To: Product design
Subject: Kick-off, twin-fan cooling stand

Home users stack routers and TV boxes in closed furniture, where they overheat. We want a USB-powered cooling stand with two 120 mm fans side by side. It lies under the device and blows through it, or stands on its long edge and blows into the cabinet. Owners should be able to reverse the airflow through the device with only a screwdriver.

Targets:
- Volume: 100,000 stands a year. Factory cost: under 6 US dollars.
- Room: 270 x 140 mm on the shelf, 60 mm high when lying down. Mass: up to 500 g.
- Load: a 2.5 kg device on top when lying down.
- Air: at least 60 m³/h from each fan in free air, at no more than 1,800 rpm, since it runs in living rooms.
- Supply: a 5 V USB 3 type A port, which gives 0.9 A at most, start included. The port may be 0.4 m away. A tug on the lead must not load a solder joint.
- Duty: three years of continuous running at 5 to 40 °C in household dust.
- Safety: an 8 mm rod must not pass into the blades from either face. A jammed fan must keep its windings below 150 °C and run again when freed.
- Interface: each fan is also sold as a spare, so it keeps the standard face: 120 mm square, 25 mm deep, with holes for 5 mm fan screws on a 105 mm square.

We make small fans and their motors ourselves. Our mould tools can have four side movements at most. The final assembly line has screwdrivers and simple fixtures, but no soldering.

---

**1. What the brief fixes**

The fan face is given, so two fans take about 240 x 120 mm. That leaves 30 mm of spare length and 20 mm of spare width. I design for 30 N on top, a little above the 2.5 kg asked. Lying down with the air going up, each rotor hangs below its motor, which is the hard case for the bearing. The start, not steady running, sets the supply current.

**2. Two separate fans, joined by one guard**

A single frame with two throats would save screws, but it could not be sold as a single spare. I use two identical frames at 122 mm pitch and join them with a one-piece rear guard. The left frame is turned by a quarter, so both lead channels end at the joint and one mould serves both sides.

The rear guard carries the bending between the fans. The worst load is a narrow device over the joint. The feet at each end then carry 15 N, 105 mm from the inner screws, so the moment there is 15 x 105 = 1,575 N·mm. About 30 mm of 3.5 mm plate is left at these screws: 1,575 / (30 x 3.5² / 6) = 26 MPa. I allow 60 MPa at a weld line, but the sum lacks the notch at the screw holes and creep under a lasting load.

Steel guards of equal stiffness would be about 1.25 mm thick and half open: 0.5 x 242 x 120 x 1.25 mm³ of steel is 142 g a face. That would bring the stand to more than 600 g. With moulded guards I estimate 460 g.

**3. Room for air underneath**

Four feet 20 mm high leave 2 x (242 + 120) x 20 = 14,500 mm² round the edge, against 17,500 mm² swept by the blades. Feet of 10 mm would halve the inlet, and 30 mm would make the stand 62 mm high. Both faces have the same screw seats, so the owner can move the feet to the other face to reverse the flow.

The feet overhang the long edges by 1.5 mm. Upright, the stand rests on its front guards and two foot rims, and leans by 2.7°.

**4. Blades that move air slowly**

Seven blades run at a radius of 56.5 mm in a 58 mm throat. At a radius of 39 mm they advance 132 mm a turn, so at 1,500 rpm the ideal flow is 0.132 x 25 x 0.00877 m² = 0.029 m³/s, or 104 m³/h. That leaves room for slip and guard losses.

Each blade spans about 40° at the hub, out of a 51° pitch, so the mould opens straight. Nine blades would have a 40° pitch and leave no room for the halves to shut between them.

**5. A motor for a 0.9 A port**

The motor has an outer rotor, a four-pole magnet and four wound teeth. A Hall latch and two transistors, not in the model yet, switch two phases in turn. A full bridge would use all the copper at once, but needs four switches; the cost aim favours two.

Each phase has two coils of 175 turns and 10.6 ohms in all. With no resistor a stalled fan would draw 0.41 A at 5 V, if its transistor drops 5 - 0.41 x 10.6 = 0.65 V, and up to 0.46 A at 5.25 V and 5 °C, where copper resists less. Two would then take 0.92 A, just over the limit, so each driver board has a 1 ohm resistor in its supply. A stalled fan now draws 5 / (5 / 0.41 + 1) = 0.38 A, so both take 0.76 A at the start and about 0.4 A running. A jammed fan heats by only 5 x 0.38 = 1.9 W, and needs no lock timer to restart.

The tooth tips fall away to one side, so the air gap grows from 0.4 to 0.8 mm. The rotor therefore parks off dead centre and can start. The wider gap costs some torque.

**6. A cheap bearing that works upside down**

Ball bearings would last longer, but two a fan means 400,000 a year. The cost aim decides for an oiled sintered bronze sleeve, 3 x 8 x 10 mm, with 0.03 mm of shaft play.

The magnet sits 1.8 mm beyond the stack's centre. I estimate that this pulls the rotor onto its thrust washer with 1 N, against 0.65 N of weight and air. With the centres level there would be no such pull, and the rotor would hang on its retaining washer.

Seat and sleeve together scatter by 0.16 mm. A plain press of 0.08 mm could come out loose, so twelve pointed ribs grip the sleeve by 0.2 mm. A ledge and a hot-staked lip hold it endwise. A rubber cup behind the shaft stores oil.

**7. Guards and lead**

Rings at 6.6 mm pitch, up to 1.6 mm wide, leave 5.0 mm gaps. The widest opening, outside the last ring at the corners, is 6.9 mm.

A junction box 30 mm wide beside the fans would make the stand at least 272 mm long. Instead the lead ends in a moulded splice between two corner posts, in room that is otherwise empty. Its 9.2 mm waist is pinched in the 9 mm between the posts, which take the pull. Each fan plugs into it, so the final line solders nothing.

**8. Making the pieces**

- Fan frame: injection moulded PBT-GF30. Four slides form the waist between the flanges, which uses up our tooling limit.
- Guards: injection moulded PBT-GF30, straight pull, with ribs drafted both ways from their widest line.
- Impeller: PBT-GF30 moulded over its shaft, then balanced.
- Shaft: stainless 420, grooves rolled, hardened and centreless ground.
- Rotor shell: drawn DC01 steel, zinc plated, with a 1.9 mm inner bend in 0.8 mm sheet.
- Laminations: 0.5 mm M400-50A, stamped and interlocked in the die. The lowest of each twelve has holes instead of pegs, which parts the stacks.
- Sleeve: pressed, sintered, sized and oiled.
- Insulators: moulded PA6, one shape for both ends of the stack.
- Terminal pins: cut from brass wire and tinned.
- Driver board: etched FR4, parts placed by machine.
- Oil plug and feet: pressed in NBR and silicone, the feet onto steel washers.
- Label: die-cut PET film.
- Bought: magnet, winding wire, supply resistors, washers, screws, fan plugs, and the USB lead with its splice.

**9. Assembly**

1. Fit the insulators and pins to the stack, wind the coils, and solder on the board and leads.
2. Glue the stator to the frame's tube. Press in the sleeve and stake the rim over it.
3. Press and glue the shell into the impeller, glue in the magnet, and balance.
4. Add the thrust washer and slide in the rotor. Fit the retaining washer, oil and plug, lay the leads in their channel, and stick the label over them.
5. Plug both fans into the splice and close the frames round it.
6. Screw on the rear guard and feet, then the front guards.

**10. Check against the brief**

- Room: met, 245 x 123 mm over the feet and 52 mm high.
- Mass: estimated at 460 g; to be weighed.
- Load: the rear guard's strength isn't shown yet. Notch and creep must be worked into the 26 MPa at 30 N, and the plate thickened at the inner screws if they call for it. Its sag, and a device whose small feet stand on the grille ribs, are to be tested.
- Airflow: to be tested; 104 m³/h is an ideal figure.
- Speed: to be tested. The winding is meant for 1,500 rpm within 10%, and I estimate about 1,400, less some 3% for the supply resistor.
- Supply: open. I count on 0.76 A at 5 V. At 5.25 V and 5 °C the resistors bring 0.92 A to 2 x 5.25 / (5.25 / 0.46 + 1) = 0.85 A. Without the transistors' drop it would be 2 x 5.25 / (10 + 1) = 0.95 A, a miss, so that drop must be settled or the resistors raised above 1.7 ohms and from 0.25 to 0.5 W. Each takes 0.2 V from its running fan; to be tested, together with speed and airflow.
- Lead: missed for reach. It leaves at mid-length, so a port 0.4 m beyond either end needs 121 + 400 = 521 mm, and the 0.5 m lead must grow to 0.6 m. The posts take the tug; the grip is to be tested.
- Three years' running: to be tested, at 5 to 40 °C and in household dust. The oil store has no felt, so life depends on the sleeve and plug.
- 8 mm rod: met, 6.9 mm at the widest opening.
- Jammed fan: estimated at 103 °C in a 40 °C room; to be tested, as is its restart when freed.
- Standard face: met, 120 x 120 x 25 mm with 4.5 mm holes on a 105 mm square.
- Reversing the flow: met, with the feet's own screws.
- Standing on edge: it stands, but on a base only 31.5 mm deep. Steadiness is to be tested.
- Tooling and final line: met, with four slides and no soldering there.
- Volume: to be confirmed against the shop's capacity.
- Cost: not costed; pieces and work must be added up against 6 US dollars before release. The sleeve bearing, two-transistor drive and shared frame mould serve it.

One more weak spot is the 8 mm post round each 5 mm screw. I estimate 45 MPa of hoop stress, against 60 MPa allowed at a weld line, so screw tests come first.

design.py (build123d, millimetres) builds the pieces and their assembly, and ends with product, the parts list, where each made piece names the folder of its shop programs. Its other words: bodies: what moves as one, the first standing still; joins: how the copies of a body hold; joints: a tree, each at 0 in the pose drawn; flexible: thin and springy; cables: drawn only; order: each copy with the way it comes from, and how far; show: about six seconds of the product at work; set: formed after fitting; yearly: how many are made in a year; spec: the ratings, loads, sizes and flows of such a product.

FILE: design.py
"""Dual 120 mm fan cooling stand for a 5 V USB 3 port or charger."""
from functools import cache
from math import acos, atan, degrees, radians, tan

from build123d import *


# Standard 120 mm fan face, with holes in which 5 mm fan screws form their thread
SIDE, DEPTH, HOLE_PITCH, HOLE_D = 120, 25, 105, 4.5
FAN_PITCH = 122
DRAFT = 1
SLOPE = tan(radians(DRAFT))

# Guards: z = 0 lies on the fan frame
GUARD_T, GUARD_CORNER, GUARD_EDGE = 3.5, 2, 0.5
OPENING_R, OPENING_FLATS, TIE_W = 63, 113.4, 9
DISC_D, RINGS, RING_R, RING_PITCH = 31, 6, 22.3, 6.6
SPOKE_PAIRS, SPOKE_PITCH = 8, 6
RIB_W, RIB_BACK_W, RIB_Z, RIB_WAIST = 1.6, 1.35, 0.6, 2.7  # the ribs are widest at RIB_WAIST
RECESS_D, CLEAR_D = 10, 5.2
NOTCH_W, NOTCH_H = 10, 1.2

# Fan frame: z = 0 is the outlet face, +z points to the intake
FRAME_CORNER, FLANGE, FLANGE_TIP = 5, 4, 3.5
THROAT_R, WALL_R, FLARE_R, FLARE_H, MOUTH_FLATS = 58, 60.6, 63.5, 7.5, 117
SHOULDER_R, SHOULDER_H = 64.5, 8
POST_D, POST_TAIL, WEB_T = 8, 7, 2
POCKET_H, POCKET_RIM, POCKET_RIB = 1.8, 1.5, 10
SEAT_R, SEAT_T, SEAT_RIM, SEAT_H = 21, 2, 1.7, 5.5
STRUT_ANGLE, STRUT_OFFSET, STRUT_W, STRUT_H = -43, 17, 4.5, 3.5
LEAD_ANGLE = STRUT_ANGLE - 90
CHANNEL_OFFSET, CHANNEL_STRUT_W, CHANNEL_W, CHANNEL_H = 11, 9.5, 6, 2.2
CHANNEL_FROM, SLOT_AT, SLOT_L, SLIT_W = 9.5, 67.5, 4, 1.6
CLIPS, CLIP_L, CLIP_REACH, CLIP_T = ((33, -1), (47, 1)), 3, 4, 0.9  # (place, side)
LABEL_D, LABEL_T, LABEL_SINK = 36, 0.1, 0.3
ARROW_L, ARROW_W, ARROW_DEPTH = 6, 3, 0.3
EJECTOR_R, EJECTOR_ANGLE, EJECTOR_D, EJECTOR_SINK = 20.2, 85, 3, 0.2  # round marks on the motor seat's rim

# Bearing: the sleeve goes in from the intake side, between crush ribs, onto a ledge that takes the rotor's thrust.
# The tube's rim is then hot-staked to a lip over it. The thrust washer runs on its oiled end, inside the lip.
PRESS = 0.08  # interference on the diameter of a seat in plastic
TUBE_D, TUBE_FOOT_D, CHAMBER_D, LIP_T, LIP_BORE = 11, 12.4, 8.5, 1, 6.6
LEDGE_T, LEDGE_BORE, RIM_STOCK = 1, 6.6, 0.8  # as moulded, the rim stands higher by the stock for the lip
KEYS, KEY_R = ((0, 1.2), (90, 2)), 6  # (angle, width): unequal, so that the stack goes on one way up only
SLEEVE_D, SLEEVE_BORE, SLEEVE_L, SLEEVE_Z, SLEEVE_EDGE, SLEEVE_LAND = 8, 3, 10, 6, 0.25, 0.15
CRUSH_RIBS, CRUSH_TIP, CRUSH_W, CRUSH_H = 12, 0.1, 0.7, 0.5
CRUSH, SEAT_PLAY = 0.2, 0.3  # on the diameter, both more than the 0.16 by which seat and sleeve scatter
SLEEVE_TOP, LEDGE_Z = SLEEVE_Z + SLEEVE_L, SLEEVE_Z - LEDGE_T
TUBE_TOP = SLEEVE_TOP + LIP_T
SHAFT_D, SHAFT_Z, SHAFT_L, SHAFT_POINT = SLEEVE_BORE - 0.03, 3.5, 18.5, 0.6
GROOVE_D, GROOVE_W, ANCHOR_Z = 2.5, 0.8, 19.5
RETAINER_D, THRUST_D, THRUST_BORE, WASHER_T, END_FLOAT = 5.5, 6, 3.1, 0.5, 0.4
GROOVE_Z = SLEEVE_Z - END_FLOAT - WASHER_T
PLUG_SEAT_D, PLUG_Z, PLUG_H, PLUG_FLOOR, PLUG_BORE, BEAD_D, BEAD_Z = 9, 0.6, 2.4, 1, 6.2, 9.5, 1.3
SKIRT_D, SKIRT_TOP = 7.8, LEDGE_Z - PLUG_Z

# Stator
TEETH, LAMINATIONS, LAMINATION_T, STACK_Z = 4, 12, 0.5, 8
STACK_H = LAMINATIONS * LAMINATION_T
STACK_R, SHOE_R, YOKE_R, TOOTH_W, MOUTH_W, START_OFFSET = 14.5, 12.7, 7.6, 3.6, 2.4, 0.3
PEG_R, PEG_D, PEG_H, PEG_PRESS = 9.5, 1.4, 0.25, 0.02  # half-sheared pegs interlock the laminations
STUD_D, STUD_H = 1.2, 0.2  # the insulator's studs
LINER_T, PLATE_T, COLLAR_H, HORN_W, HORN_H = 0.6, 0.8, 3, 10, 2.8
COIL_FROM, COIL_TO, COIL_BUILD = 8.3, 11.2, 2
PIN_D, PIN_L, PIN_POINT, PIN_R, PIN_GRIP, PIN_ANGLES = 1, 4.5, 0.15, 13.1, 1.5, (0, 90, 180)
PIN_BOSS_D, PIN_BOSS_H = 2.4, 2.1
PIN_Z = STACK_Z - PIN_BOSS_H + PIN_GRIP - PIN_L
BOARD_D, BOARD_BORE, BOARD_T, PIN_HOLE_D, WIRE_HOLE_D = 37, 13, 1, 1.2, 0.8
BOARD_Z = STACK_Z - COLLAR_H - BOARD_T
WIRE_PADS = [(11, -CHANNEL_OFFSET + side * 1.4) for side in (1, -1)]  # plus, minus
RESISTOR_L, RESISTOR_W, RESISTOR_H, RESISTOR_X = 3.2, 1.6, 0.55, 6.5  # 1206 chip under the board, in line with the plus pad; the board's other parts aren't drawn
TURNS, MAGNET_WIRE_D, PHASE_OHMS = 175, 0.15, 10.6  # two coils in series make a phase: 1,500 rpm within 10% at 5 V and 0.21 A, 0.41 A blocked; 0.2 A and 0.38 A behind the supply resistor
HALL_R, HALL_ADVANCE = 15.2, 6  # under the magnet's end, some degrees before the slot: 9 mT from the parked rotor

# Rotor: the magnet's centre lies 1.8 beyond the stack's and draws the hub onto its thrust washer with 1 N, against 0.65 N of weight and air
HUB_R, HUB_Z, HUB_TOP, HUB_T, HUB_EDGE, BOSS_D = 20, 6.5, 23, 2, 1, 6
MAGNET_BORE, MAGNET_D, MAGNET_H, MAGNET_OFFSET, GLUE_GAP = 30, 34, 11, 1.8, 0.06
MAGNET_Z = STACK_Z + (STACK_H - MAGNET_H) / 2 + MAGNET_OFFSET
SHELL_T, SHELL_BEND, SHELL_HOLE_D = 0.8, 1.9, 22
SHELL_R, SHELL_H = MAGNET_D / 2 + SHELL_T, HUB_TOP - HUB_T - MAGNET_Z
GRIP_W, GRIP_H = 0.9, 0.3  # ribs that grip the shell
BLADES, TIP_R = 7, 56.5
TRAIL_Z, LEAD_Z, BLADE_EDGE, CAMBER = 7.6, 21, 1.2, 1.4
PARKED = (-90, -28)
BLADE_ROWS = [  # radius, angles of the trailing and the leading edge, thickness along the axis
    (17, -20.5, 20, 2.6), (28, -19, 19.5, 2.3), (39, -14.5, 22, 2), (50, -6.5, 27.5, 1.8), (61, 4, 35.5, 1.6)]

# Feet and fan screws: both faces have the same seats, so a foot goes on either with its own screw
FOOT_D, FOOT_END_D, FOOT_H, FOOT_EDGE = 18, 15.5, 20, 1
FOOT_BORE, FOOT_WASHER_D, FOOT_WASHER_BORE, FOOT_WASHER_T = 11, 15, 5.3, 1.2  # ISO 7093 M5 washer
HEAD_D, HEAD_RIM, CROSS_L, CROSS_W = 7, 0.3, 4.6, 1
SCREW_D, SCREW_PITCH, GUARD_SCREW_L, FOOT_SCREW_L, TRUSS_D, TRUSS_H = 5, 1.6, 12, 16, 10.5, 3
HEAD_SINK = (RECESS_D - HEAD_D) / 2 - HEAD_RIM

# Lead: its moulded splice is caught between the two upper inner corner posts; z = 0 is the outlet face, y = 0 the line of the posts
CABLE_D, WIRE_D = 3, 1.2
SPLICE_W, SPLICE_IN, SPLICE_OUT, SPLICE_SLANT, SPLICE_PINCH, PASSAGE = 14, 8, 5, 7, 0.2, 3
BOOT_D, BOOT_L = 5, 4
PH_W, PH_H, PH_L, PH_SINK, PH_PITCH, SOCKET_Z = 5.8, 4.5, 6.9, 4.5, 2, (11, 17)  # JST PH two-pin plug
USB_W, USB_H, USB_L = 12, 4.5, 12  # USB type A shell
USB_BODY_L, USB_BODY_W, USB_BODY_H = 20, 15, 8  # the plug's moulding

FAN_X = (-FAN_PITCH / 2, FAN_PITCH / 2)
CORNERS = [(x * HOLE_PITCH / 2, y * HOLE_PITCH / 2) for x in (-1, 1) for y in (-1, 1)]
HOLES = [(centre + x, y) for centre in FAN_X for x, y in CORNERS]
OUTER_HOLES, INNER_HOLES = HOLES[:2] + HOLES[6:], HOLES[2:6]
CHANNEL = Rot(0, 0, LEAD_ANGLE) * Pos(0, -CHANNEL_OFFSET)  # x runs out along the lead channel
SLOT = (CHANNEL * Pos(SLOT_AT, 0)).position
BOOT = Pos(0, SPLICE_SLANT / 2 - SPLICE_OUT, DEPTH - FLANGE - SPLICE_SLANT / 2) * Rot(45, 0, 0)  # the lead leaves over the long edge
SOCKETS = [Pos(0, SPLICE_IN - PH_SINK, z) for z in SOCKET_Z]


def polar(r, angle, z=0):
    return Vector(r, 0, z).rotate(Axis.Z, angle)


def revolved(*points):
    """The solid that an outline of (radius, z) points sweeps about Z."""
    with BuildPart() as solid:
        with BuildSketch(Plane.XZ):
            Polygon(*points, align=None)
        revolve(axis=Axis.Z)
    return solid.part


def rib_section(top):
    """A guard rib: drafted flanks under a round crown."""
    with BuildSketch() as section:
        with BuildLine():
            Polyline((-RIB_W / 2, RIB_WAIST), (-RIB_BACK_W / 2, RIB_Z), (RIB_BACK_W / 2, RIB_Z), (RIB_W / 2, RIB_WAIST))
            ThreePointArc((RIB_W / 2, RIB_WAIST), (0, top), (-RIB_W / 2, RIB_WAIST))
        make_face()
    return section.sketch


@cache
def grille():
    """Centre disc, rings and paired spokes of one guard opening."""
    root = DISC_D / 2 - 2
    with BuildPart() as spokes:
        for k in range(SPOKE_PAIRS):
            with BuildSketch(Plane.YZ.rotated((0, 0, k * 360 / SPOKE_PAIRS)).offset(root)):
                with GridLocations(SPOKE_PITCH, 0, 2, 1):
                    add(rib_section(GUARD_T - 0.1))
            extrude(amount=(OPENING_R if k % 2 else OPENING_FLATS / 2) + 1 - root, clean=False)
    with BuildPart() as grid:
        with BuildSketch(Plane.XZ):
            with Locations(*[(RING_R + k * RING_PITCH, 0) for k in range(RINGS)]):
                add(rib_section(GUARD_T - 0.2))
            Polygon((0, RIB_Z - 0.1), (DISC_D / 2 - 0.1, RIB_Z - 0.1), (DISC_D / 2, RIB_WAIST), (DISC_D / 2, GUARD_T - 0.3),
                    (DISC_D / 2 - 0.3, GUARD_T), (0, GUARD_T), align=None)
        revolve(axis=Axis.Z)
        with PolarLocations(OPENING_FLATS / 2, 4):  # ties from the outer ring to the border
            Box(2.8, TIE_W, GUARD_T - 0.15, align=(Align.CENTER, Align.CENTER, Align.MIN))
        add(spokes.part, clean=False)
    return grid.part


def guard(centres):
    """A border with an opening, a grille and four screw seats at each centre."""
    with BuildPart() as plate:
        with BuildSketch(Plane.XY.offset(GUARD_T)):
            RectangleRounded(SIDE + centres[-1] - centres[0], SIDE, GUARD_CORNER)
        extrude(amount=-GUARD_T, taper=DRAFT)
        for x in centres:
            with BuildSketch(Plane((x, 0, 0))) as opening:
                Circle(OPENING_R)
                Rectangle(OPENING_FLATS, OPENING_FLATS, mode=Mode.INTERSECT)
                fillet(opening.vertices(), GUARD_CORNER)
            extrude(amount=GUARD_T, taper=DRAFT, mode=Mode.SUBTRACT)
        fillet(plate.faces().sort_by(Axis.Z)[-1].edges(), GUARD_EDGE)
        with Locations(*[(x, 0, GUARD_T) for x in centres]), Locations(*CORNERS):
            CounterSinkHole(CLEAR_D / 2, RECESS_D / 2, counter_sink_angle=90)
        with Locations(*[(x, 0) for x in centres]):
            add(grille(), clean=False)
    return plate.part


def make_front_guard():
    return guard([0])


def make_rear_guard():
    with BuildPart() as plate:
        add(guard(FAN_X))
        with GridLocations(FAN_PITCH + SIDE, 0, 2, 1):  # pry notches
            Box(4, NOTCH_W, 2 * NOTCH_H, mode=Mode.SUBTRACT)
    return plate.part


@cache
def frame_blank():
    """The frame's outside: two flanges, the waist between them, and a post with its web at each corner."""
    out, diagonal = SIDE * 0.72, HOLE_PITCH / 2 ** 0.5
    with BuildPart() as blank:
        with BuildSketch():
            RectangleRounded(SIDE, SIDE, FRAME_CORNER)
        extrude(amount=DEPTH)
        waist = [(out, FLANGE_TIP), (SHOULDER_R, FLANGE), (WALL_R, SHOULDER_H)]
        add(revolved(*waist, *[(r, DEPTH - z) for r, z in waist[::-1]]), mode=Mode.SUBTRACT)
        with BuildSketch(mode=Mode.PRIVATE) as post:
            touch = 180 - degrees(acos(POST_D / 2 / POST_TAIL))
            Circle(POST_D / 2)
            Polygon((0, 0), polar(POST_D / 2, touch), (-POST_TAIL, 0), polar(POST_D / 2, -touch), align=None)
            Rectangle(diagonal - THROAT_R, WEB_T, align=(Align.MAX, Align.CENTER))
        with BuildSketch():
            with PolarLocations(diagonal, 4, 45):
                add(post.sketch)
        extrude(amount=DEPTH)
        with BuildSketch(Plane.YZ.offset(SIDE / 2)):  # arrows for the flow and the turning sense
            tip, neck, w = ARROW_L / 2, ARROW_L / 2 - ARROW_W, ARROW_W / 2
            with Locations(Location((0, DEPTH / 2 - tip), -90), Location((0, DEPTH / 2 + tip))):
                Polygon((-tip, -0.6), (neck, -0.6), (neck, -w), (tip, 0), (neck, w), (neck, 0.6), (-tip, 0.6), align=None)
        extrude(amount=-ARROW_DEPTH, mode=Mode.SUBTRACT)
    return blank.part


def mouth(z, sense):
    """Flats that keep a flared mouth inside the square."""
    with BuildPart() as flats:
        with BuildSketch(Plane.XY.offset(z)):
            Rectangle(MOUTH_FLATS, MOUTH_FLATS)
        extrude(amount=sense * DEPTH, taper=DRAFT / 2)
    return flats.part


def pockets(z, sense):
    """Coring of a flange's four corners."""
    with BuildPart() as coring:
        with BuildSketch(Plane.XY.offset(z)) as corners:
            RectangleRounded(SIDE - 2 * POCKET_RIM, SIDE - 2 * POCKET_RIM, FRAME_CORNER)
            Circle(FLARE_R + POCKET_RIM, mode=Mode.SUBTRACT)
            with PolarLocations(0, 2, 45, 180):
                Rectangle(2 * SIDE, POCKET_RIB, mode=Mode.SUBTRACT)
            with Locations(CHANNEL * Pos(SLOT_AT, 0)):
                Rectangle(SIDE / 3, CHANNEL_STRUT_W + POST_D, mode=Mode.SUBTRACT)
            fillet(corners.vertices(), 0.6)
        extrude(amount=sense * POCKET_H)
    return coring.part


def crush_ribs():
    """Pointed ribs that the sleeve flattens. They grip only as high as the stack hoops the tube; their ramps lead it in."""
    grip, ramp = (SLEEVE_D - CRUSH) / 2, STACK_Z + STACK_H - 1
    with BuildPart() as ribs:
        with BuildSketch(Plane.XY.offset(SLEEVE_Z)):
            with PolarLocations(grip, CRUSH_RIBS):
                Polygon((0, -CRUSH_TIP / 2), (CRUSH_H, -CRUSH_W / 2), (CRUSH_H, CRUSH_W / 2), (0, CRUSH_TIP / 2), align=None)
        extrude(amount=SLEEVE_L)
        add(revolved((0, ramp), (grip - 0.1, ramp), (grip + CRUSH_H, SLEEVE_TOP), (0, SLEEVE_TOP)), mode=Mode.SUBTRACT)
    return ribs.part


def clip_places():
    return [CHANNEL * Pos(at, side * (CHANNEL_W - CLIP_REACH) / 2) for at, side in CLIPS]


@cache
def outlet_room():
    """What is open from the outlet face: the flare between the struts, the lead channel, and the oil chamber under the sleeve's ledge."""
    high = FLARE_H + 1
    with BuildPart() as spider:
        with BuildSketch(Plane.XY.offset(high)):
            grow = 2 * high * SLOPE
            Circle(SEAT_R + grow / 2)
            for k in (0, 1, 2):
                with Locations(Rot(0, 0, STRUT_ANGLE + 90 * k) * Pos(0, -STRUT_OFFSET)):
                    Rectangle(SHOULDER_R + 2, STRUT_W + grow, align=(Align.MIN, Align.CENTER))
            with Locations(CHANNEL):
                Rectangle(SHOULDER_R + 2, CHANNEL_STRUT_W + grow, align=(Align.MIN, Align.CENTER))
        extrude(amount=-high, taper=DRAFT)
    with BuildPart() as channel:
        with Locations(CHANNEL * Pos(CHANNEL_FROM, 0)):
            Box(SLOT_AT - CHANNEL_FROM, CHANNEL_W, CHANNEL_H, align=(Align.MIN, Align.CENTER, Align.MIN))
        with Locations(*clip_places()):
            Box(CLIP_L, CLIP_REACH, 2 * CHANNEL_H, mode=Mode.SUBTRACT)
    with BuildPart() as room:
        add(revolved((0, 0), (FLARE_R, 0), (FLARE_R - (FLARE_R - THROAT_R) * high / FLARE_H, high), (0, high)))
        add(mouth(0, 1), mode=Mode.INTERSECT)
        add(spider.part, mode=Mode.SUBTRACT)
        add(channel.part)
        seat, step = PLUG_SEAT_D / 2, PLUG_Z + PLUG_H + 0.2
        add(revolved((0, 0), (LABEL_D / 2 + 0.3, 0), (LABEL_D / 2 + 0.3, LABEL_SINK), (seat + 0.4, LABEL_SINK), (seat, LABEL_SINK + 0.6), (seat, step),
                     (CHAMBER_D / 2, step), (CHAMBER_D / 2 - 0.05, LEDGE_Z), (LEDGE_BORE / 2, LEDGE_Z), (LEDGE_BORE / 2, SLEEVE_Z), (0, SLEEVE_Z)))
        with PolarLocations(EJECTOR_R, 4, EJECTOR_ANGLE):
            Cylinder(EJECTOR_D / 2, EJECTOR_SINK, align=(Align.CENTER, Align.CENTER, Align.MIN))
        add(pockets(0, 1))
        with Locations(*CORNERS):
            add(screw_hole())
        with Locations(CHANNEL * Pos(SLOT_AT, 0, FLANGE / 2)):
            Box(SLOT_L, CHANNEL_W, FLANGE)
        with Locations((-SIDE / 2, SLOT.Y)):  # the leads, with their plug on, slip in from the edge
            Box(SIDE / 2 + SLOT.X, SLIT_W, FLANGE, align=(Align.MIN, Align.CENTER, Align.MIN))
    return room.part


@cache
def intake_room():
    """What is open from the intake face: the throat, the motor seat round the bearing tube, and the sleeve's seat in it."""
    seat, neck, bore, rim = SEAT_R - SEAT_RIM, DEPTH - FLARE_H, (SLEEVE_D + SEAT_PLAY) / 2, TUBE_TOP + RIM_STOCK
    with BuildPart() as room:
        add(revolved((0, SLEEVE_Z), (bore, SLEEVE_Z), (bore + 0.1, rim), (TUBE_D / 2 - 0.3, rim),
                     (TUBE_D / 2 - 0.06, STACK_Z + STACK_H), (TUBE_D / 2, STACK_Z), (TUBE_FOOT_D / 2, STACK_Z),
                     (TUBE_FOOT_D / 2 + 0.15, SEAT_T + 0.6), (TUBE_FOOT_D / 2 + 0.7, SEAT_T), (seat - 0.1, SEAT_T), (seat, SEAT_H),
                     (SEAT_R + 0.5, SEAT_H), (SEAT_R + 2.5, STRUT_H), (THROAT_R - 0.05, STRUT_H), (THROAT_R + 0.15, neck),
                     (FLARE_R, DEPTH), (0, DEPTH)))
        add(mouth(DEPTH, -1), mode=Mode.INTERSECT)
        add(crush_ribs(), mode=Mode.SUBTRACT)
        with BuildSketch(Plane.XY.offset(STACK_Z)):  # keys for the stator
            for angle, width in KEYS:
                with PolarLocations(KEY_R, 1, LEAD_ANGLE + angle):
                    Rectangle(1, width, align=(Align.MAX, Align.CENTER))
        extrude(amount=STACK_H, taper=DRAFT / 2, mode=Mode.SUBTRACT)
        add(pockets(DEPTH, -1))
        with Locations(*[(x, y, DEPTH) for x, y in CORNERS]):
            add(screw_hole(), rotation=(180, 0, 0))
        with Locations(*[place * Pos(0, 0, CLIP_T) for place in clip_places()]):  # windows behind the lead clips
            Box(CLIP_L, CLIP_REACH, STRUT_H, align=(Align.CENTER, Align.CENTER, Align.MIN))
    return room.part


def screw_hole():
    """Half of a corner hole, from a face to the middle of the frame."""
    return revolved((0, 0), (HOLE_D / 2, 0), (HOLE_D / 2 - 0.12, DEPTH / 2), (0, DEPTH / 2))


@cache
def moulded_frame():
    with BuildPart() as frame:
        add(frame_blank())
        add(outlet_room(), mode=Mode.SUBTRACT)
        add(intake_room(), mode=Mode.SUBTRACT)
    return frame.part


def make_frame():
    """With the tube's rim staked over the sleeve."""
    with BuildPart() as frame:
        add(moulded_frame())
        with Locations((0, 0, TUBE_TOP + RIM_STOCK)):
            Cylinder(TUBE_D / 2, 2 * RIM_STOCK, mode=Mode.SUBTRACT)
        with Locations((0, 0, SLEEVE_TOP)):
            add(ring(TUBE_D - 1, LIP_BORE, LIP_T))
    return frame.part


def blade_plane(r, trail, lead):
    """The upright plane through a blade's chord at radius r, and the chord's length in plan."""
    chord = polar(r, lead) - polar(r, trail)
    return Plane(polar(r, trail), x_dir=chord, z_dir=chord.cross(Vector(0, 0, 1))), chord.length


@cache
def blade():
    with BuildPart() as vane:
        for r, trail, lead, thick in BLADE_ROWS:
            plane, chord = blade_plane(r, trail, lead)
            with BuildSketch(plane):
                with BuildLine():
                    back, face = [ThreePointArc((0, TRAIL_Z + side * BLADE_EDGE / 2), (chord / 2, (TRAIL_Z + LEAD_Z) / 2 + CAMBER + side * thick / 2),
                                                (chord, LEAD_Z + side * BLADE_EDGE / 2)) for side in (1, -1)]
                    Line(back @ 0, face @ 0)
                    Line(back @ 1, face @ 1)
                make_face()
        loft()
        Cylinder(TIP_R, 2 * DEPTH, mode=Mode.INTERSECT)
    return vane.part

@cache
def blade_shadow():
    """The room between a blade's camber surface and the plane of the hub's rim."""
    with BuildPart() as shadow:
        for r, trail, lead, _ in BLADE_ROWS:
            plane, chord = blade_plane(r, trail, lead)
            with BuildSketch(plane):
                with BuildLine():
                    fall = 0.3 * (LEAD_Z - TRAIL_Z) / chord
                    camber = ThreePointArc((-0.3, TRAIL_Z - fall), (chord / 2, (TRAIL_Z + LEAD_Z) / 2 + CAMBER), (chord + 0.3, LEAD_Z + fall / 2))
                    Polyline(camber @ 1, (chord + 1.1, HUB_Z - 1), (-0.4, HUB_Z - 1), camber @ 0)
                make_face()
        loft()
    return shadow.part


def hub_cone(sense):
    """The hub's outside: it narrows toward the intake (1), and toward the rim (-1) in the blades' shadow."""
    r = HUB_R + (0.15 if sense < 0 else 0)
    return revolved((0, HUB_Z), (r, HUB_Z), (r - sense * (HUB_TOP - HUB_Z) * SLOPE * 0.7, HUB_TOP), (0, HUB_TOP))


def hub():
    with BuildPart() as cup:
        add(hub_cone(1))
        fillet(cup.edges().sort_by(Axis.Z)[-1], HUB_EDGE)
    return cup.part

def hub_room():
    """The hub's hollow, round the shaft boss and between the ribs that grip the shell."""
    floor, boss, bore = HUB_TOP - HUB_T, SLEEVE_TOP + WASHER_T, SHELL_R + GRIP_H
    with BuildPart() as room:
        add(revolved((0, HUB_Z), (bore + 0.1, HUB_Z), (bore - 0.1, floor - 1), (bore - 1.1, floor), (BOSS_D / 2 + 0.9, floor),
                     (BOSS_D / 2 + 0.1, floor - 0.8), (BOSS_D / 2, boss), (0, boss)))
        with BuildPart(mode=Mode.SUBTRACT):
            with PolarLocations(bore + 0.1, BLADES):
                add(revolved((0, HUB_Z), (GRIP_W / 2, HUB_Z), (GRIP_W / 2 + 0.3, floor), (0, floor)))
            grip = SHELL_R - PRESS / 2
            add(revolved((0, HUB_Z), (bore + 0.2, HUB_Z), (grip, MAGNET_Z + 1), (grip, floor), (0, floor)), mode=Mode.SUBTRACT)
    return room.part


def make_impeller():
    pad = blade_shadow() & hub_cone(-1)  # draft behind each blade
    with BuildPart() as impeller:
        add(hub())
        with PolarLocations(0, BLADES):
            add(pad)
            add(blade())
        add(hub_room(), mode=Mode.SUBTRACT)
        add(make_shaft(), mode=Mode.SUBTRACT)
    return impeller.part


def make_shaft():
    r, neck, top = SHAFT_D / 2, GROOVE_D / 2, SHAFT_Z + SHAFT_L
    grooves = [point for z in (GROOVE_Z, ANCHOR_Z) for point in ((r, z), (neck, z), (neck, z + GROOVE_W), (r, z + GROOVE_W))]
    return revolved((0, SHAFT_Z), (r - SHAFT_POINT, SHAFT_Z), (r, SHAFT_Z + 1), *grooves, (r, top), (0, top))


def shell_cup(r, top, bend):
    """A solid cup from the shell's rim up to top."""
    with BuildPart() as cup:
        Cylinder(r, top, align=(Align.CENTER, Align.CENTER, Align.MIN))
        fillet(cup.edges().sort_by(Axis.Z)[-1], bend)
    return cup.part


def make_rotor_shell():
    with BuildPart() as shell:
        add(shell_cup(SHELL_R, SHELL_H, SHELL_BEND + SHELL_T))
        add(shell_cup(SHELL_R - SHELL_T, SHELL_H - SHELL_T, SHELL_BEND), mode=Mode.SUBTRACT)
        Hole(SHELL_HOLE_D / 2)
    return shell.part


def ring(outer, bore, height):
    return revolved((bore / 2, 0), (outer / 2, 0), (outer / 2, height), (bore / 2, height))


def make_magnet():
    return ring(MAGNET_D - GLUE_GAP, MAGNET_BORE, MAGNET_H)


def make_sleeve():
    """A plain bush; each chamfer ends in a land."""
    r = SLEEVE_D / 2
    end = [(SLEEVE_BORE / 2, 0), (r - SLEEVE_LAND - SLEEVE_EDGE, 0), (r - SLEEVE_LAND, SLEEVE_EDGE), (r, SLEEVE_EDGE)]
    return revolved(*end, *[(x, SLEEVE_L - z) for x, z in end[::-1]])


def make_thrust_washer():
    return ring(THRUST_D, THRUST_BORE, WASHER_T)


def make_retaining_washer():
    with BuildPart() as washer:
        add(ring(RETAINER_D, GROOVE_D, WASHER_T))
        Box(RETAINER_D, 0.3, 2 * WASHER_T, align=(Align.MIN, Align.CENTER, Align.CENTER), mode=Mode.SUBTRACT)
    return washer.part


def make_oil_plug():
    """A cup that stores oil. Only its bead is squeezed, where the wall can give way inward; its skirt stops under the ledge."""
    r, bead = PLUG_SEAT_D / 2 - 0.1, BEAD_D / 2
    return revolved((0, 0), (r - 0.1, 0), (r, PLUG_FLOOR), (bead, BEAD_Z), (bead, PLUG_H - 0.6), (r, PLUG_H), (SKIRT_D / 2 + 0.1, PLUG_H),
                    (SKIRT_D / 2, SKIRT_TOP), (PLUG_BORE / 2, SKIRT_TOP), (PLUG_BORE / 2 - 0.1, PLUG_FLOOR), (0, PLUG_FLOOR))


def make_label():
    with BuildPart() as label:
        with BuildSketch():
            Circle(LABEL_D / 2)
        extrude(amount=LABEL_T)
    return label.part


@cache
def stack_outline():
    """Each shoe falls away to one side, so that the rotor parks off dead centre."""
    with BuildSketch() as tooth:
        with Locations((0, START_OFFSET)):
            Circle(STACK_R - START_OFFSET / 3)
        Circle(SHOE_R, mode=Mode.SUBTRACT)
        with Locations((MOUTH_W / 2 ** 0.5, 0)):
            Polygon((0, 0), polar(2 * STACK_R, -45), polar(2 * STACK_R, 45), align=None, mode=Mode.INTERSECT)
        Rectangle(SHOE_R + 0.5, TOOTH_W, align=(Align.MIN, Align.CENTER))
    with BuildSketch() as outline:
        Circle(YOKE_R)
        with PolarLocations(0, TEETH):
            add(tooth.sketch)
        fillet(outline.vertices(), 0.3)
    return outline.sketch


def stator_plate():
    """A flat plate of the stack, with its keyed bore."""
    with BuildPart() as plate:
        extrude(stack_outline(), amount=LAMINATION_T)
        with BuildSketch():
            Circle((TUBE_D + GLUE_GAP) / 2)
            for angle, width in KEYS:
                RectangleRounded(KEY_R + 0.2, width + 0.2, 0.25, rotation=angle, align=(Align.MIN, Align.CENTER))
        extrude(amount=LAMINATION_T, mode=Mode.SUBTRACT)
    return plate.part


def make_end_lamination():
    """The lowest plate has holes in place of pegs: it grips the plate above, and parts its stack from the one before in the die."""
    with BuildPart() as lamination:
        add(stator_plate())
        with Locations(*[polar(PEG_R, angle) for angle in PIN_ANGLES]):
            Hole(PEG_D / 2)
    return lamination.part


def make_lamination():
    """Its pegs point down, and are pressed into the pits or holes of the one below."""
    with BuildPart() as lamination:
        add(stator_plate())
        with Locations(*[polar(PEG_R, angle) for angle in PIN_ANGLES]):
            Cylinder((PEG_D + PEG_PRESS) / 2, PEG_H, align=(Align.CENTER, Align.CENTER, Align.MAX))
        with Locations(*[polar(PEG_R, angle, LAMINATION_T) for angle in PIN_ANGLES]):
            Hole(PEG_D / 2, PEG_H)
    return lamination.part


def make_insulator():
    """z = 0 lies on the stack; the liners reach into its slots.
    Three studs enter the end plate's holes or the top plate's pits, so the pins stand one way only."""
    collar = YOKE_R + LINER_T
    with BuildSketch() as plan:
        Circle(STACK_R - 0.5)
        Circle(SHOE_R - LINER_T, mode=Mode.SUBTRACT)
        with BuildSketch(mode=Mode.INTERSECT):
            with PolarLocations(0, 2, 0, 180):
                Rectangle(2 * STACK_R, HORN_W)
        with PolarLocations(0, 2, 0, 180):
            Rectangle(2 * SHOE_R, TOOTH_W + 2 * LINER_T)
        Circle(collar)
        with PolarLocations(PIN_R, TEETH):
            Circle(PIN_BOSS_D / 2 + 0.1)
        Circle(BOARD_BORE / 2, mode=Mode.SUBTRACT)
    with BuildPart() as insulator:
        extrude(plan.sketch, amount=PLATE_T)
        with BuildSketch() as liners:  # they grip the yoke
            add(plan.sketch)
            Circle(SHOE_R, mode=Mode.INTERSECT)
            Circle(YOKE_R - PRESS / 2, mode=Mode.SUBTRACT)
            with PolarLocations(0, 2, 0, 180):
                Rectangle(2 * STACK_R, TOOTH_W, mode=Mode.SUBTRACT)
            chamfer([v for v in liners.vertices() if abs(min(abs(v.X), abs(v.Y)) - TOOTH_W / 2) < 0.01], 0.25)
        extrude(amount=-(STACK_H / 2 - 0.1))
        with BuildSketch():  # horns that keep the coils on the teeth
            add(plan.sketch)
            Circle(SHOE_R - LINER_T + PLATE_T, mode=Mode.INTERSECT)
            Circle(SHOE_R - LINER_T, mode=Mode.SUBTRACT)
        extrude(amount=HORN_H)
        with Locations((0, 0, PIN_BOSS_H)), PolarLocations(PIN_R, TEETH):  # room to wrap the wire round the pins
            Box(2 * PIN_BOSS_D, PIN_BOSS_D + 0.4, HORN_H, align=(Align.CENTER, Align.CENTER, Align.MIN), mode=Mode.SUBTRACT)
        with PolarLocations(PIN_R, TEETH):
            Cylinder(PIN_BOSS_D / 2, PIN_BOSS_H, align=(Align.CENTER, Align.CENTER, Align.MIN))
        add(revolved((collar - 0.95, PLATE_T), (collar, PLATE_T), (collar - 0.08, COLLAR_H), (collar - 0.87, COLLAR_H)))
        with Locations(*[polar(PIN_R, angle, PIN_BOSS_H) for angle in PIN_ANGLES]):
            Hole((PIN_D - 0.02) / 2, PIN_GRIP)
        with Locations(*[polar(PEG_R, angle) for angle in PIN_ANGLES]):
            Cylinder(STUD_D / 2, STUD_H, align=(Align.CENTER, Align.CENTER, Align.MAX))
    return insulator.part


def make_coil():
    w, h = TOOTH_W + 2 * LINER_T, STACK_H + 2 * PLATE_T
    with BuildPart() as coil:
        with BuildSketch(Plane.YZ.offset(COIL_FROM)):
            RectangleRounded(w + 2 * COIL_BUILD, h + 2 * COIL_BUILD, COIL_BUILD)
            Rectangle(w, h, mode=Mode.SUBTRACT)
        extrude(amount=COIL_TO - COIL_FROM)
    return coil.part


def make_terminal_pin():
    with BuildPart() as pin:
        Cylinder(PIN_D / 2, PIN_L, align=(Align.CENTER, Align.CENTER, Align.MIN))
        chamfer(pin.edges().filter_by(GeomType.CIRCLE), PIN_POINT)
    return pin.part


def make_driver_board():
    with BuildPart() as board:
        with BuildSketch():
            Circle(BOARD_D / 2)
            Circle(BOARD_BORE / 2, mode=Mode.SUBTRACT)
            with Locations(*[polar(PIN_R, angle) for angle in PIN_ANGLES]):
                Circle(PIN_HOLE_D / 2, mode=Mode.SUBTRACT)
            with Locations(*WIRE_PADS):
                Circle(WIRE_HOLE_D / 2, mode=Mode.SUBTRACT)
        extrude(amount=BOARD_T)
    return board.part


def make_resistor():
    """z = 0 lies on the board's underside."""
    with BuildPart() as resistor:
        Box(RESISTOR_L, RESISTOR_W, RESISTOR_H, align=(Align.CENTER, Align.CENTER, Align.MAX))
    return resistor.part


def make_washer():
    return ring(FOOT_WASHER_D, FOOT_WASHER_BORE, FOOT_WASHER_T)


def make_foot():
    """Moulded onto a steel washer, which its screw draws solid onto the guard."""
    with BuildPart() as foot:
        add(revolved((FOOT_BORE / 2, 0), (FOOT_D / 2, 0), (FOOT_END_D / 2, FOOT_H), (FOOT_BORE / 2 + 0.2, FOOT_H), (FOOT_BORE / 2, FOOT_WASHER_T)))
        fillet(foot.faces().sort_by(Axis.Z)[-1].outer_wire().edges(), FOOT_EDGE)
        add(make_washer(), mode=Mode.SUBTRACT)
    return foot.part


def fan_screw(length, *head):
    """A thread-forming screw under the outline of its head, with a cross recess."""
    r, top = SCREW_D / 2, head[-1][1]
    with BuildPart() as screw:
        add(revolved((0, -length), (r - 0.6, -length), (r, 1.5 - length), *head, (0, top)))
        for plane in (Plane.XZ, Plane.YZ):
            with BuildSketch(plane):
                Polygon((-CROSS_L / 2, top), (-0.6, top - 2.2), (0.6, top - 2.2), (CROSS_L / 2, top), align=None)
            extrude(amount=CROSS_W / 2, both=True, mode=Mode.SUBTRACT)
    return screw.part


def make_guard_screw():
    return fan_screw(GUARD_SCREW_L, (SCREW_D / 2, (SCREW_D - HEAD_D) / 2 - HEAD_RIM), (HEAD_D / 2, -HEAD_RIM), (HEAD_D / 2, 0))


def make_foot_screw():
    return fan_screw(FOOT_SCREW_L, (SCREW_D / 2, 0), (TRUSS_D / 2, 0), (TRUSS_D / 2, TRUSS_H - 2), (TRUSS_D / 2 - 2, TRUSS_H))


def make_splice():
    """Moulded onto the jacket and over two sockets. The posts pinch its waist and take pull, push and twist; the flanges shut it in."""
    back = DEPTH - FLANGE
    with BuildPart() as splice:
        with BuildSketch(Plane.YZ):
            Polygon((SPLICE_IN, FLANGE), (SPLICE_IN, back), (SPLICE_SLANT - SPLICE_OUT, back), (-SPLICE_OUT, back - SPLICE_SLANT), (-SPLICE_OUT, FLANGE), align=None)
        extrude(amount=SPLICE_W / 2, both=True)
        with BuildSketch(Plane(BOOT)):
            Circle(BOOT_D / 2)
        extrude(amount=BOOT_L, taper=5)
        with GridLocations(FAN_PITCH - HOLE_PITCH, 0, 2, 1):
            Hole((POST_D - SPLICE_PINCH) / 2)
        with Locations((0, 0, FLANGE)):  # the left fan's leads pass here
            Box(PASSAGE, 3 * SPLICE_IN, 2 * PASSAGE, mode=Mode.SUBTRACT)
        with Locations(*SOCKETS):
            add(make_fan_plug(), mode=Mode.SUBTRACT)
    return splice.part


def make_fan_plug():
    with BuildPart() as plug:
        Box(PH_W, PH_L, PH_H, align=(Align.CENTER, Align.MIN, Align.CENTER))
    return plug.part


def make_usb_plug():
    with BuildPart() as plug:
        with BuildSketch(Plane.YZ):
            RectangleRounded(USB_BODY_W, USB_BODY_H, 2)
        extrude(amount=USB_BODY_L)
        with BuildSketch(Plane.YZ):
            Circle(CABLE_D)
        extrude(amount=-USB_BODY_H, taper=5)
    return plug.part


def make_usb_shell():
    with BuildPart() as shell:
        with BuildSketch(Plane.YZ.offset(USB_BODY_L)):
            Rectangle(USB_W, USB_H)
            with Locations((0, 0.9)):
                Rectangle(USB_W - 0.6, 2, mode=Mode.SUBTRACT)
        extrude(amount=USB_L)
    return shell.part


# The stand rests on the lower edge of its front guards and on the rims of two feet, which stand a little proud of that edge.
THICKNESS, AXIS_Z = DEPTH + 2 * GUARD_T, (HOLE_PITCH + FOOT_D) / 2
LEAN = degrees(atan((AXIS_Z - SIDE / 2) / (THICKNESS - GUARD_EDGE)))
STAND = Pos(0, THICKNESS, 0) * Rot(LEAN, 0, 0) * Pos(0, GUARD_T - THICKNESS, AXIS_Z) * Rot(-90, 0, 0)  # z = 0 on the frames' outlet face
FANS = [STAND * Location((x, 0, 0), turn) for x, turn in zip(FAN_X, (90, 0))]  # both lead channels end at the top of the joint
STATORS = [fan * Rot(0, 0, LEAD_ANGLE) for fan in FANS]
ROTORS = [fan * Rot(0, 0, angle) for fan, angle in zip(FANS, PARKED)]
FRONT, REAR = STAND * Rot(180, 0, 0), STAND * Pos(0, 0, DEPTH)
FEET = [REAR * Pos(x, y, GUARD_T) for x, y in OUTER_HOLES]
SPLICE = STAND * Pos(0, -HOLE_PITCH / 2)
PLUG = Location((-40, 85, USB_BODY_H / 2), (0, 0, 180))

if __name__ == "__main__":
    front_guard, frame, impeller, shaft, shell, magnet = make_front_guard(), make_frame(), make_impeller(), make_shaft(), make_rotor_shell(), make_magnet()
    sleeve, thrust, retainer, plug, label = make_sleeve(), make_thrust_washer(), make_retaining_washer(), make_oil_plug(), make_label()
    lamination, insulator, coil, pin, board = make_lamination(), make_insulator(), make_coil(), make_terminal_pin(), make_driver_board()
    foot, washer, guard_screw, foot_screw, fan_plug = make_foot(), make_washer(), make_guard_screw(), make_foot_screw(), make_fan_plug()
    end_lamination, resistor = make_end_lamination(), make_resistor()
    stack_ends = (Pos(0, 0, STACK_Z) * Rot(0, 180, 0), Pos(0, 0, STACK_Z + STACK_H))
    assembly = Compound(children=[
        *[place * frame for place in FANS],  # Fan frame
        *[FRONT * Pos(x, 0) * front_guard for x in FAN_X],  # Front guard
        REAR * make_rear_guard(),  # Rear guard-1
        *[place * impeller for place in ROTORS],  # Impeller
        *[place * shaft for place in ROTORS],  # Shaft
        *[place * Pos(0, 0, MAGNET_Z) * shell for place in ROTORS],  # Rotor shell
        *[place * Pos(0, 0, MAGNET_Z) * magnet for place in ROTORS],  # Ring magnet
        *[place * Pos(0, 0, SLEEVE_TOP) * thrust for place in ROTORS],  # Thrust washer
        *[place * Pos(0, 0, GROOVE_Z) * retainer for place in ROTORS],  # Retaining washer
        *[place * Pos(0, 0, SLEEVE_Z) * sleeve for place in FANS],  # Sleeve bearing
        *[place * Pos(0, 0, PLUG_Z) * plug for place in FANS],  # Oil plug
        *[place * Pos(0, 0, LABEL_SINK - LABEL_T) * label for place in FANS],  # Label
        *[place * Pos(0, 0, STACK_Z) * end_lamination for place in STATORS],  # End lamination
        *[place * Pos(0, 0, STACK_Z + k * LAMINATION_T) * lamination for place in STATORS for k in range(1, LAMINATIONS)],  # Lamination
        *[place * end * insulator for place in STATORS for end in stack_ends],  # Insulator
        *[place * Location((0, 0, STACK_Z + STACK_H / 2), k * 360 / TEETH) * coil for place in STATORS for k in range(TEETH)],  # Coil
        *[place * Pos(polar(PIN_R, angle, PIN_Z)) * pin for place in STATORS for angle in PIN_ANGLES],  # Terminal pin
        *[place * Pos(0, 0, BOARD_Z) * board for place in STATORS],  # Driver board
        *[place * Pos(RESISTOR_X, WIRE_PADS[0][1], BOARD_Z) * resistor for place in STATORS],  # Supply resistor
        *[FRONT * Pos(x, y, GUARD_T - HEAD_SINK) * guard_screw for x, y in HOLES],  # Guard screw
        *[REAR * Pos(x, y, GUARD_T - HEAD_SINK) * guard_screw for x, y in INNER_HOLES],  # Guard screw
        *[place * foot for place in FEET],  # Foot
        *[place * washer for place in FEET],  # Washer
        *[place * Pos(0, 0, FOOT_WASHER_T) * foot_screw for place in FEET],  # Foot screw
        SPLICE * make_splice(),  # Lead splice-1
        *[SPLICE * place * fan_plug for place in SOCKETS],  # Fan plug
        PLUG * make_usb_plug(),  # USB plug-1
        PLUG * make_usb_shell(),  # USB shell-1
    ])


def way(place, direction):
    return list(Vector(direction).transform(Plane(place).reverse_transform, is_direction=True))


def waypoint(place, point, direction):
    """A cable's point and heading, given in the axes of a place."""
    return ["stand", list((place * Pos(point)).position), way(place, direction)]


def motor_lead(fan, pad, finish):
    """From its pad along the channel and through the flange to its plug."""
    run, y, z = FANS[fan] * CHANNEL, pad[1] + CHANNEL_OFFSET, CHANNEL_H - WIRE_D / 2 - 0.05
    side = 1 if y > 0 else -1
    through = [waypoint(run, (pad[0], y, BOARD_Z), (0, 0, -1)), waypoint(run, (pad[0] + 3, y, z), (1, 0, 0)),
               waypoint(run, (SLOT_AT - 3, y, z), (1, 0, 0)), waypoint(run, (SLOT_AT, y, FLANGE + 1), (0, 0, 1))]
    if fan == 0:  # round the corner post, and in under the splice
        out, z = POST_D / 2 + 2 * WIRE_D, FLANGE + (PASSAGE + side * WIRE_D) / 2
        through += [waypoint(SPLICE, ((HOLE_PITCH - FAN_PITCH) / 2, -out, z), (1, 0, 0)),
                    waypoint(SPLICE, (0, 1 - SPLICE_OUT, z), (0, 1, 0)), waypoint(SPLICE, (0, SPLICE_IN + PH_L, z), (0, 1, 0))]
    plug, x = SPLICE * SOCKETS[fan], side * PH_PITCH / 2
    return {"d": WIRE_D, "finish": finish, "through": [*through, waypoint(plug, (x + 2 * fan, PH_L + 6, -2), (0, 0, 1)), waypoint(plug, (x, PH_L, 0), (0, -1, 0))]}


def coil_tail(stator, start, end):
    """Magnet wire from one (radius, angle, z) to another, round the insulator's collar."""
    step = 30 if end[1] > start[1] else -30
    collar = [(COIL_FROM + 0.4, angle, STACK_Z - PLATE_T - COIL_BUILD) for angle in range(start[1] + step // 2, end[1], step)]
    points = [polar(*point) for point in (start, *collar, end)]
    headings = [b - a for a, b in zip(points[:1] + points, points[1:] + points[-1:])]
    return {"d": MAGNET_WIRE_D, "finish": "copper", "through": [waypoint(stator, p, h.normalized()) for p, h in zip(points, headings)]}


def at_pin(angle):
    return PIN_R - PIN_D / 2, angle, STACK_Z - PIN_BOSS_H - 0.4


def at_coil(angle, flank):
    return COIL_FROM + 1.4, angle + 29 * flank, STACK_Z


def put(names, side, travel):
    """A step along the fans' axis: from the back (1) or from the front (-1)."""
    return {"put": names, "from": way(STAND, (0, 0, side)), "travel": travel}


def stack_plates(n):
    """The plates of fan n's stack, from the lowest."""
    return [f"End lamination-{n}", *[f"Lamination-{(n - 1) * (LAMINATIONS - 1) + k}" for k in range(1, LAMINATIONS)]]

def fan_steps(n):
    """Stator, rotor and frame of fan n, each built aside."""
    back, front = 1, -1
    copies = lambda name, count: [f"{name}-{(n - 1) * count + k + 1}" for k in range(count)]
    laminations, (lower, upper) = stack_plates(n), copies("Insulator", 2)
    return [
        {"group": f"stack {n}", "steps": [{"put": laminations[:1]}, *[put([name], back, 10) for name in laminations[1:]]]},  # in the die, one a stroke
        {"group": f"board {n}", "steps": [{"put": [f"Driver board-{n}"]}, put([f"Supply resistor-{n}"], front, 10)]},
        {"group": f"stator {n}", "steps": [
            {"put": [lower]}, put([f"@stack {n}"], back, 10), put([upper], back, 10), put(copies("Terminal pin", 3), front, 10),
            {"put": copies("Coil", TEETH), "in_place": "wound"}, put([f"@board {n}"], front, 10)]},
        {"group": f"rotor {n}", "steps": [
            {"put": [f"Shaft-{n}"]}, put([f"Impeller-{n}"], back, 10),  # moulded round the shaft, not pushed on
            put([f"Rotor shell-{n}"], front, 25), put([f"Ring magnet-{n}"], front, 25), put([f"Thrust washer-{n}"], front, 25)]},
        {"group": f"fan {n}", "steps": [
            {"put": [f"Fan frame-{n}"]}, put([f"@stator {n}"], back, 25), put([f"Sleeve bearing-{n}"], back, 25), put([f"@rotor {n}"], back, 25),
            put([f"Retaining washer-{n}"], front, 10), put([f"Oil plug-{n}"], front, 10), put([f"Label-{n}"], front, 10)]}]


def fan_joins(n):
    lower, upper, plates = f"Insulator-{2 * n - 1}", f"Insulator-{2 * n}", stack_plates(n)
    pins = [f"Terminal pin-{3 * n - k}" for k in range(3)]
    return [
        [f"Impeller-{n}", f"Shaft-{n}", "overmould"], [f"Ring magnet-{n}", f"Rotor shell-{n}", "glue"],
        *[[f"Rotor shell-{n}", f"Impeller-{n}", how] for how in ("press", "glue")],  # on the ribs, with adhesive between them
        [f"Retaining washer-{n}", f"Shaft-{n}", "snap"], [f"Sleeve bearing-{n}", f"Fan frame-{n}", "press"], [f"Fan frame-{n}", f"Sleeve bearing-{n}", "stake"],
        [f"Oil plug-{n}", f"Fan frame-{n}", "press"], [f"Label-{n}", f"Fan frame-{n}", "glue"],
        *[[plate, f"Fan frame-{n}", "glue"] for plate in plates],
        *[[plate, below, "press"] for below, plate in zip(plates, plates[1:])],
        *[[lower if k < LAMINATIONS / 2 else upper, plate, "press"] for k, plate in enumerate(plates)],
        *[[f"Coil-{TEETH * n - k}", half, "tie"] for k in range(TEETH) for half in (lower, upper)],
        *[[pin, lower, "press"] for pin in pins], *[[pin, f"Driver board-{n}", "solder"] for pin in pins],
        [f"Supply resistor-{n}", f"Driver board-{n}", "solder"]]

def screw_data(head, length, start):
    return {"bought": f"thread-forming fan screw {SCREW_D} x {length}, {head}, cross recess", "material": "steel", "finish": "blackened steel",
            "threads": [{"male": True, "d": SCREW_D, "pitch": -SCREW_PITCH, "from": [0, 0, -start], "to": [0, 0, -length]}]}


TAILS = [(at_pin(90), at_coil(180, -1)), (at_coil(180, 1), at_coil(360, -1)), (at_coil(0, 1), at_pin(0)),  # first phase, from the common pin
         (at_pin(90), at_coil(90, -1)), (at_coil(90, 1), at_coil(270, -1)), (at_coil(270, 1), at_pin(180))]  # second phase
BLACK, USB_LEAD = "#444446 plastic", "USB type A plug with 0.5 m power lead, 5 V 1 A"

product = {
    "name": "Dual 120 mm fan cooling stand",
    "yearly": 100000,
    "pieces": {
        "Fan frame": {"folder": "fan_frame", "material": "PBT-GF30", "finish": "#2e2e30 plastic", "set": True},
        "Front guard": {"folder": "front_guard", "material": "PBT-GF30", "finish": BLACK},
        "Rear guard": {"folder": "rear_guard", "material": "PBT-GF30", "finish": BLACK},
        "Impeller": {"folder": "impeller", "material": "PBT-GF30", "finish": "black plastic"},
        "Shaft": {"folder": "shaft", "material": "stainless steel 420", "finish": "stainless steel"},
        "Rotor shell": {"folder": "rotor_shell", "material": "steel DC01", "finish": "zinc steel"},
        "Sleeve bearing": {"folder": "sleeve", "material": "sintered bronze", "finish": "bronze"},
        "Oil plug": {"folder": "oil_plug", "material": "rubber NBR", "finish": "black rubber"},
        "Label": {"folder": "label", "material": "PET", "finish": "#d8d8dc plastic"},
        "Lamination": {"folder": "lamination", "material": "electrical steel M400-50A", "finish": "steel"},
        "End lamination": {"folder": "end_lamination", "material": "electrical steel M400-50A", "finish": "steel"},
        "Insulator": {"folder": "insulator", "material": "PA6", "finish": "black plastic"},
        "Terminal pin": {"folder": "terminal_pin", "material": "brass C260", "finish": "tin"},
        "Driver board": {"folder": "driver_board", "material": "FR4", "finish": "green plastic"},
        "Foot": {"folder": "foot", "material": "silicone", "finish": "black rubber"},
        "Ring magnet": {"bought": f"anisotropic rubber-bonded ferrite strip {MAGNET_H} x 2, Br 240 mT, curled to a ring, four poles", "material": "bonded ferrite",
                        "grams": 8, "finish": "dark grey plastic"},
        "Coil": {"bought": f"enamelled copper wire {MAGNET_WIRE_D} mm, {TURNS} turns, {PHASE_OHMS / 2} ohms", "material": "copper", "grams": 0.9,
                 "finish": "copper"},
        "Supply resistor": {"bought": "chip resistor 1206, 1 ohm, 0.25 W", "material": "alumina", "grams": 0.01, "finish": "black plastic"},
        "Thrust washer": {"bought": f"nylon thrust washer {THRUST_BORE} x {THRUST_D} x {WASHER_T}", "material": "PA6", "finish": "white plastic"},
        "Retaining washer": {"bought": f"slit polyester retaining washer {GROOVE_D} x {RETAINER_D} x {WASHER_T}", "material": "PET", "finish": "white plastic", "flexible": True},
        "Guard screw": screw_data("countersunk", GUARD_SCREW_L, 2),
        "Foot screw": screw_data("truss head", FOOT_SCREW_L, 1),
        "Washer": {"bought": "large washer 5.3 x 15 x 1.2 to ISO 7093", "material": "steel", "finish": "blackened steel"},
        "Lead splice": {"bought": "moulded strain relief of the USB lead, with two JST PH 2-pin sockets", "material": "TPE", "grams": 3, "finish": "black rubber"},
        "Fan plug": {"bought": "JST PH 2-pin plug, crimped on the fan's leads", "material": "PA6", "grams": 0.2, "finish": "black plastic"},
        "USB plug": {"bought": USB_LEAD, "material": "PVC", "grams": 6, "finish": "black plastic"},
        "USB shell": {"bought": USB_LEAD, "material": "steel", "grams": 2, "finish": "nickel"},
    },
    "bodies": {"stand": [], **{f"{side} rotor": [f"{name}-{n}" for name in ("Impeller", "Shaft", "Rotor shell", "Ring magnet", "Thrust washer", "Retaining washer")]
                               for n, side in ((1, "left"), (2, "right"))}},
    "joins": [*fan_joins(1), *fan_joins(2), *[[f"Foot-{n}", f"Washer-{n}", "overmould"] for n in range(1, 5)],
              *[[f"Fan plug-{n}", "Lead splice-1", "press"] for n in (1, 2)]],
    "joints": [{"name": f"{side} fan", "type": "hinge", "on": "stand", "moves": f"{side} rotor",
                "at": list((fan * Pos(0, 0, SLEEVE_Z + SLEEVE_L / 2)).position), "axis": way(fan, (0, 0, 1))} for side, fan in zip(("left", "right"), FANS)],
    "cables": [
        motor_lead(0, WIRE_PADS[0], "white plastic"), motor_lead(0, WIRE_PADS[1], "black plastic"),
        motor_lead(1, WIRE_PADS[0], "red plastic"), motor_lead(1, WIRE_PADS[1], "black plastic"),
        {"d": CABLE_D, "finish": "black plastic", "through": [
            waypoint(SPLICE * BOOT, (0, 0, BOOT_L), (0, 0, 1)), waypoint(REAR, (0, -(SIDE + CABLE_D) / 2 - 0.2, 0), (0, 0, 1)),
            waypoint(REAR, (0, -(SIDE + CABLE_D) / 2 - 0.2, GUARD_T), (0, 0, 1)), ["stand", [-8, 50, 60], [0, 0, -1]],
            ["stand", [-10, 68, 4], [-0.4, 1, -0.1]], waypoint(PLUG, (-USB_BODY_H, 0, 0), (1, 0, 0))]},
        *[coil_tail(stator, *ends) for stator in STATORS for ends in TAILS]],
    "order": [
        *fan_steps(1), *fan_steps(2),
        *[{"group": f"foot {n}", "steps": [{"put": [f"Washer-{n}"]}, put([f"Foot-{n}"], 1, 10)]} for n in range(1, 5)],  # moulded onto the washer
        {"group": "lead", "steps": [{"put": ["Lead splice-1"]}, {"put": ["Fan plug-1", "Fan plug-2"], "from": way(STAND, (0, 1, 0)), "travel": 10}]},
        {"put": ["@fan 2"]},
        {"put": ["@lead"], "from": [-1, 0, 0], "travel": 20},
        {"put": ["@fan 1"], "from": [-1, 0, 0], "travel": 20},
        put(["Rear guard-1"], 1, 10), put([f"Guard screw-{n}" for n in range(9, 13)], 1, 20),
        *[put([f"@foot {n}"], 1, 10) for n in range(1, 5)], put([f"Foot screw-{n}" for n in range(1, 5)], 1, 40),
        put(["Front guard-1", "Front guard-2"], -1, 10), put([f"Guard screw-{n}" for n in range(1, 9)], -1, 20),
        {"put": ["USB plug-1", "USB shell-1"], "from": [0, 0, 1], "travel": 10}],
    "show": [{"move": {"left fan": 180, "right fan": 180}, "seconds": 1},
             {"move": {"left fan": 2160, "right fan": 2160}, "seconds": 5, "steady": True}],
    "spec": {"volts": 5, "watts": 3.8,  # at the start; 2 W running
             "size": [FAN_PITCH + SIDE, None, None], "mates": [["Fan frame-1", "holes 105"], ["Fan frame-2", "holes 105"]],
             "loads": [{"on": f"Front guard-{n}", "newtons": 15, "way": way(STAND, (0, 0, 1))} for n in (1, 2)]},
}
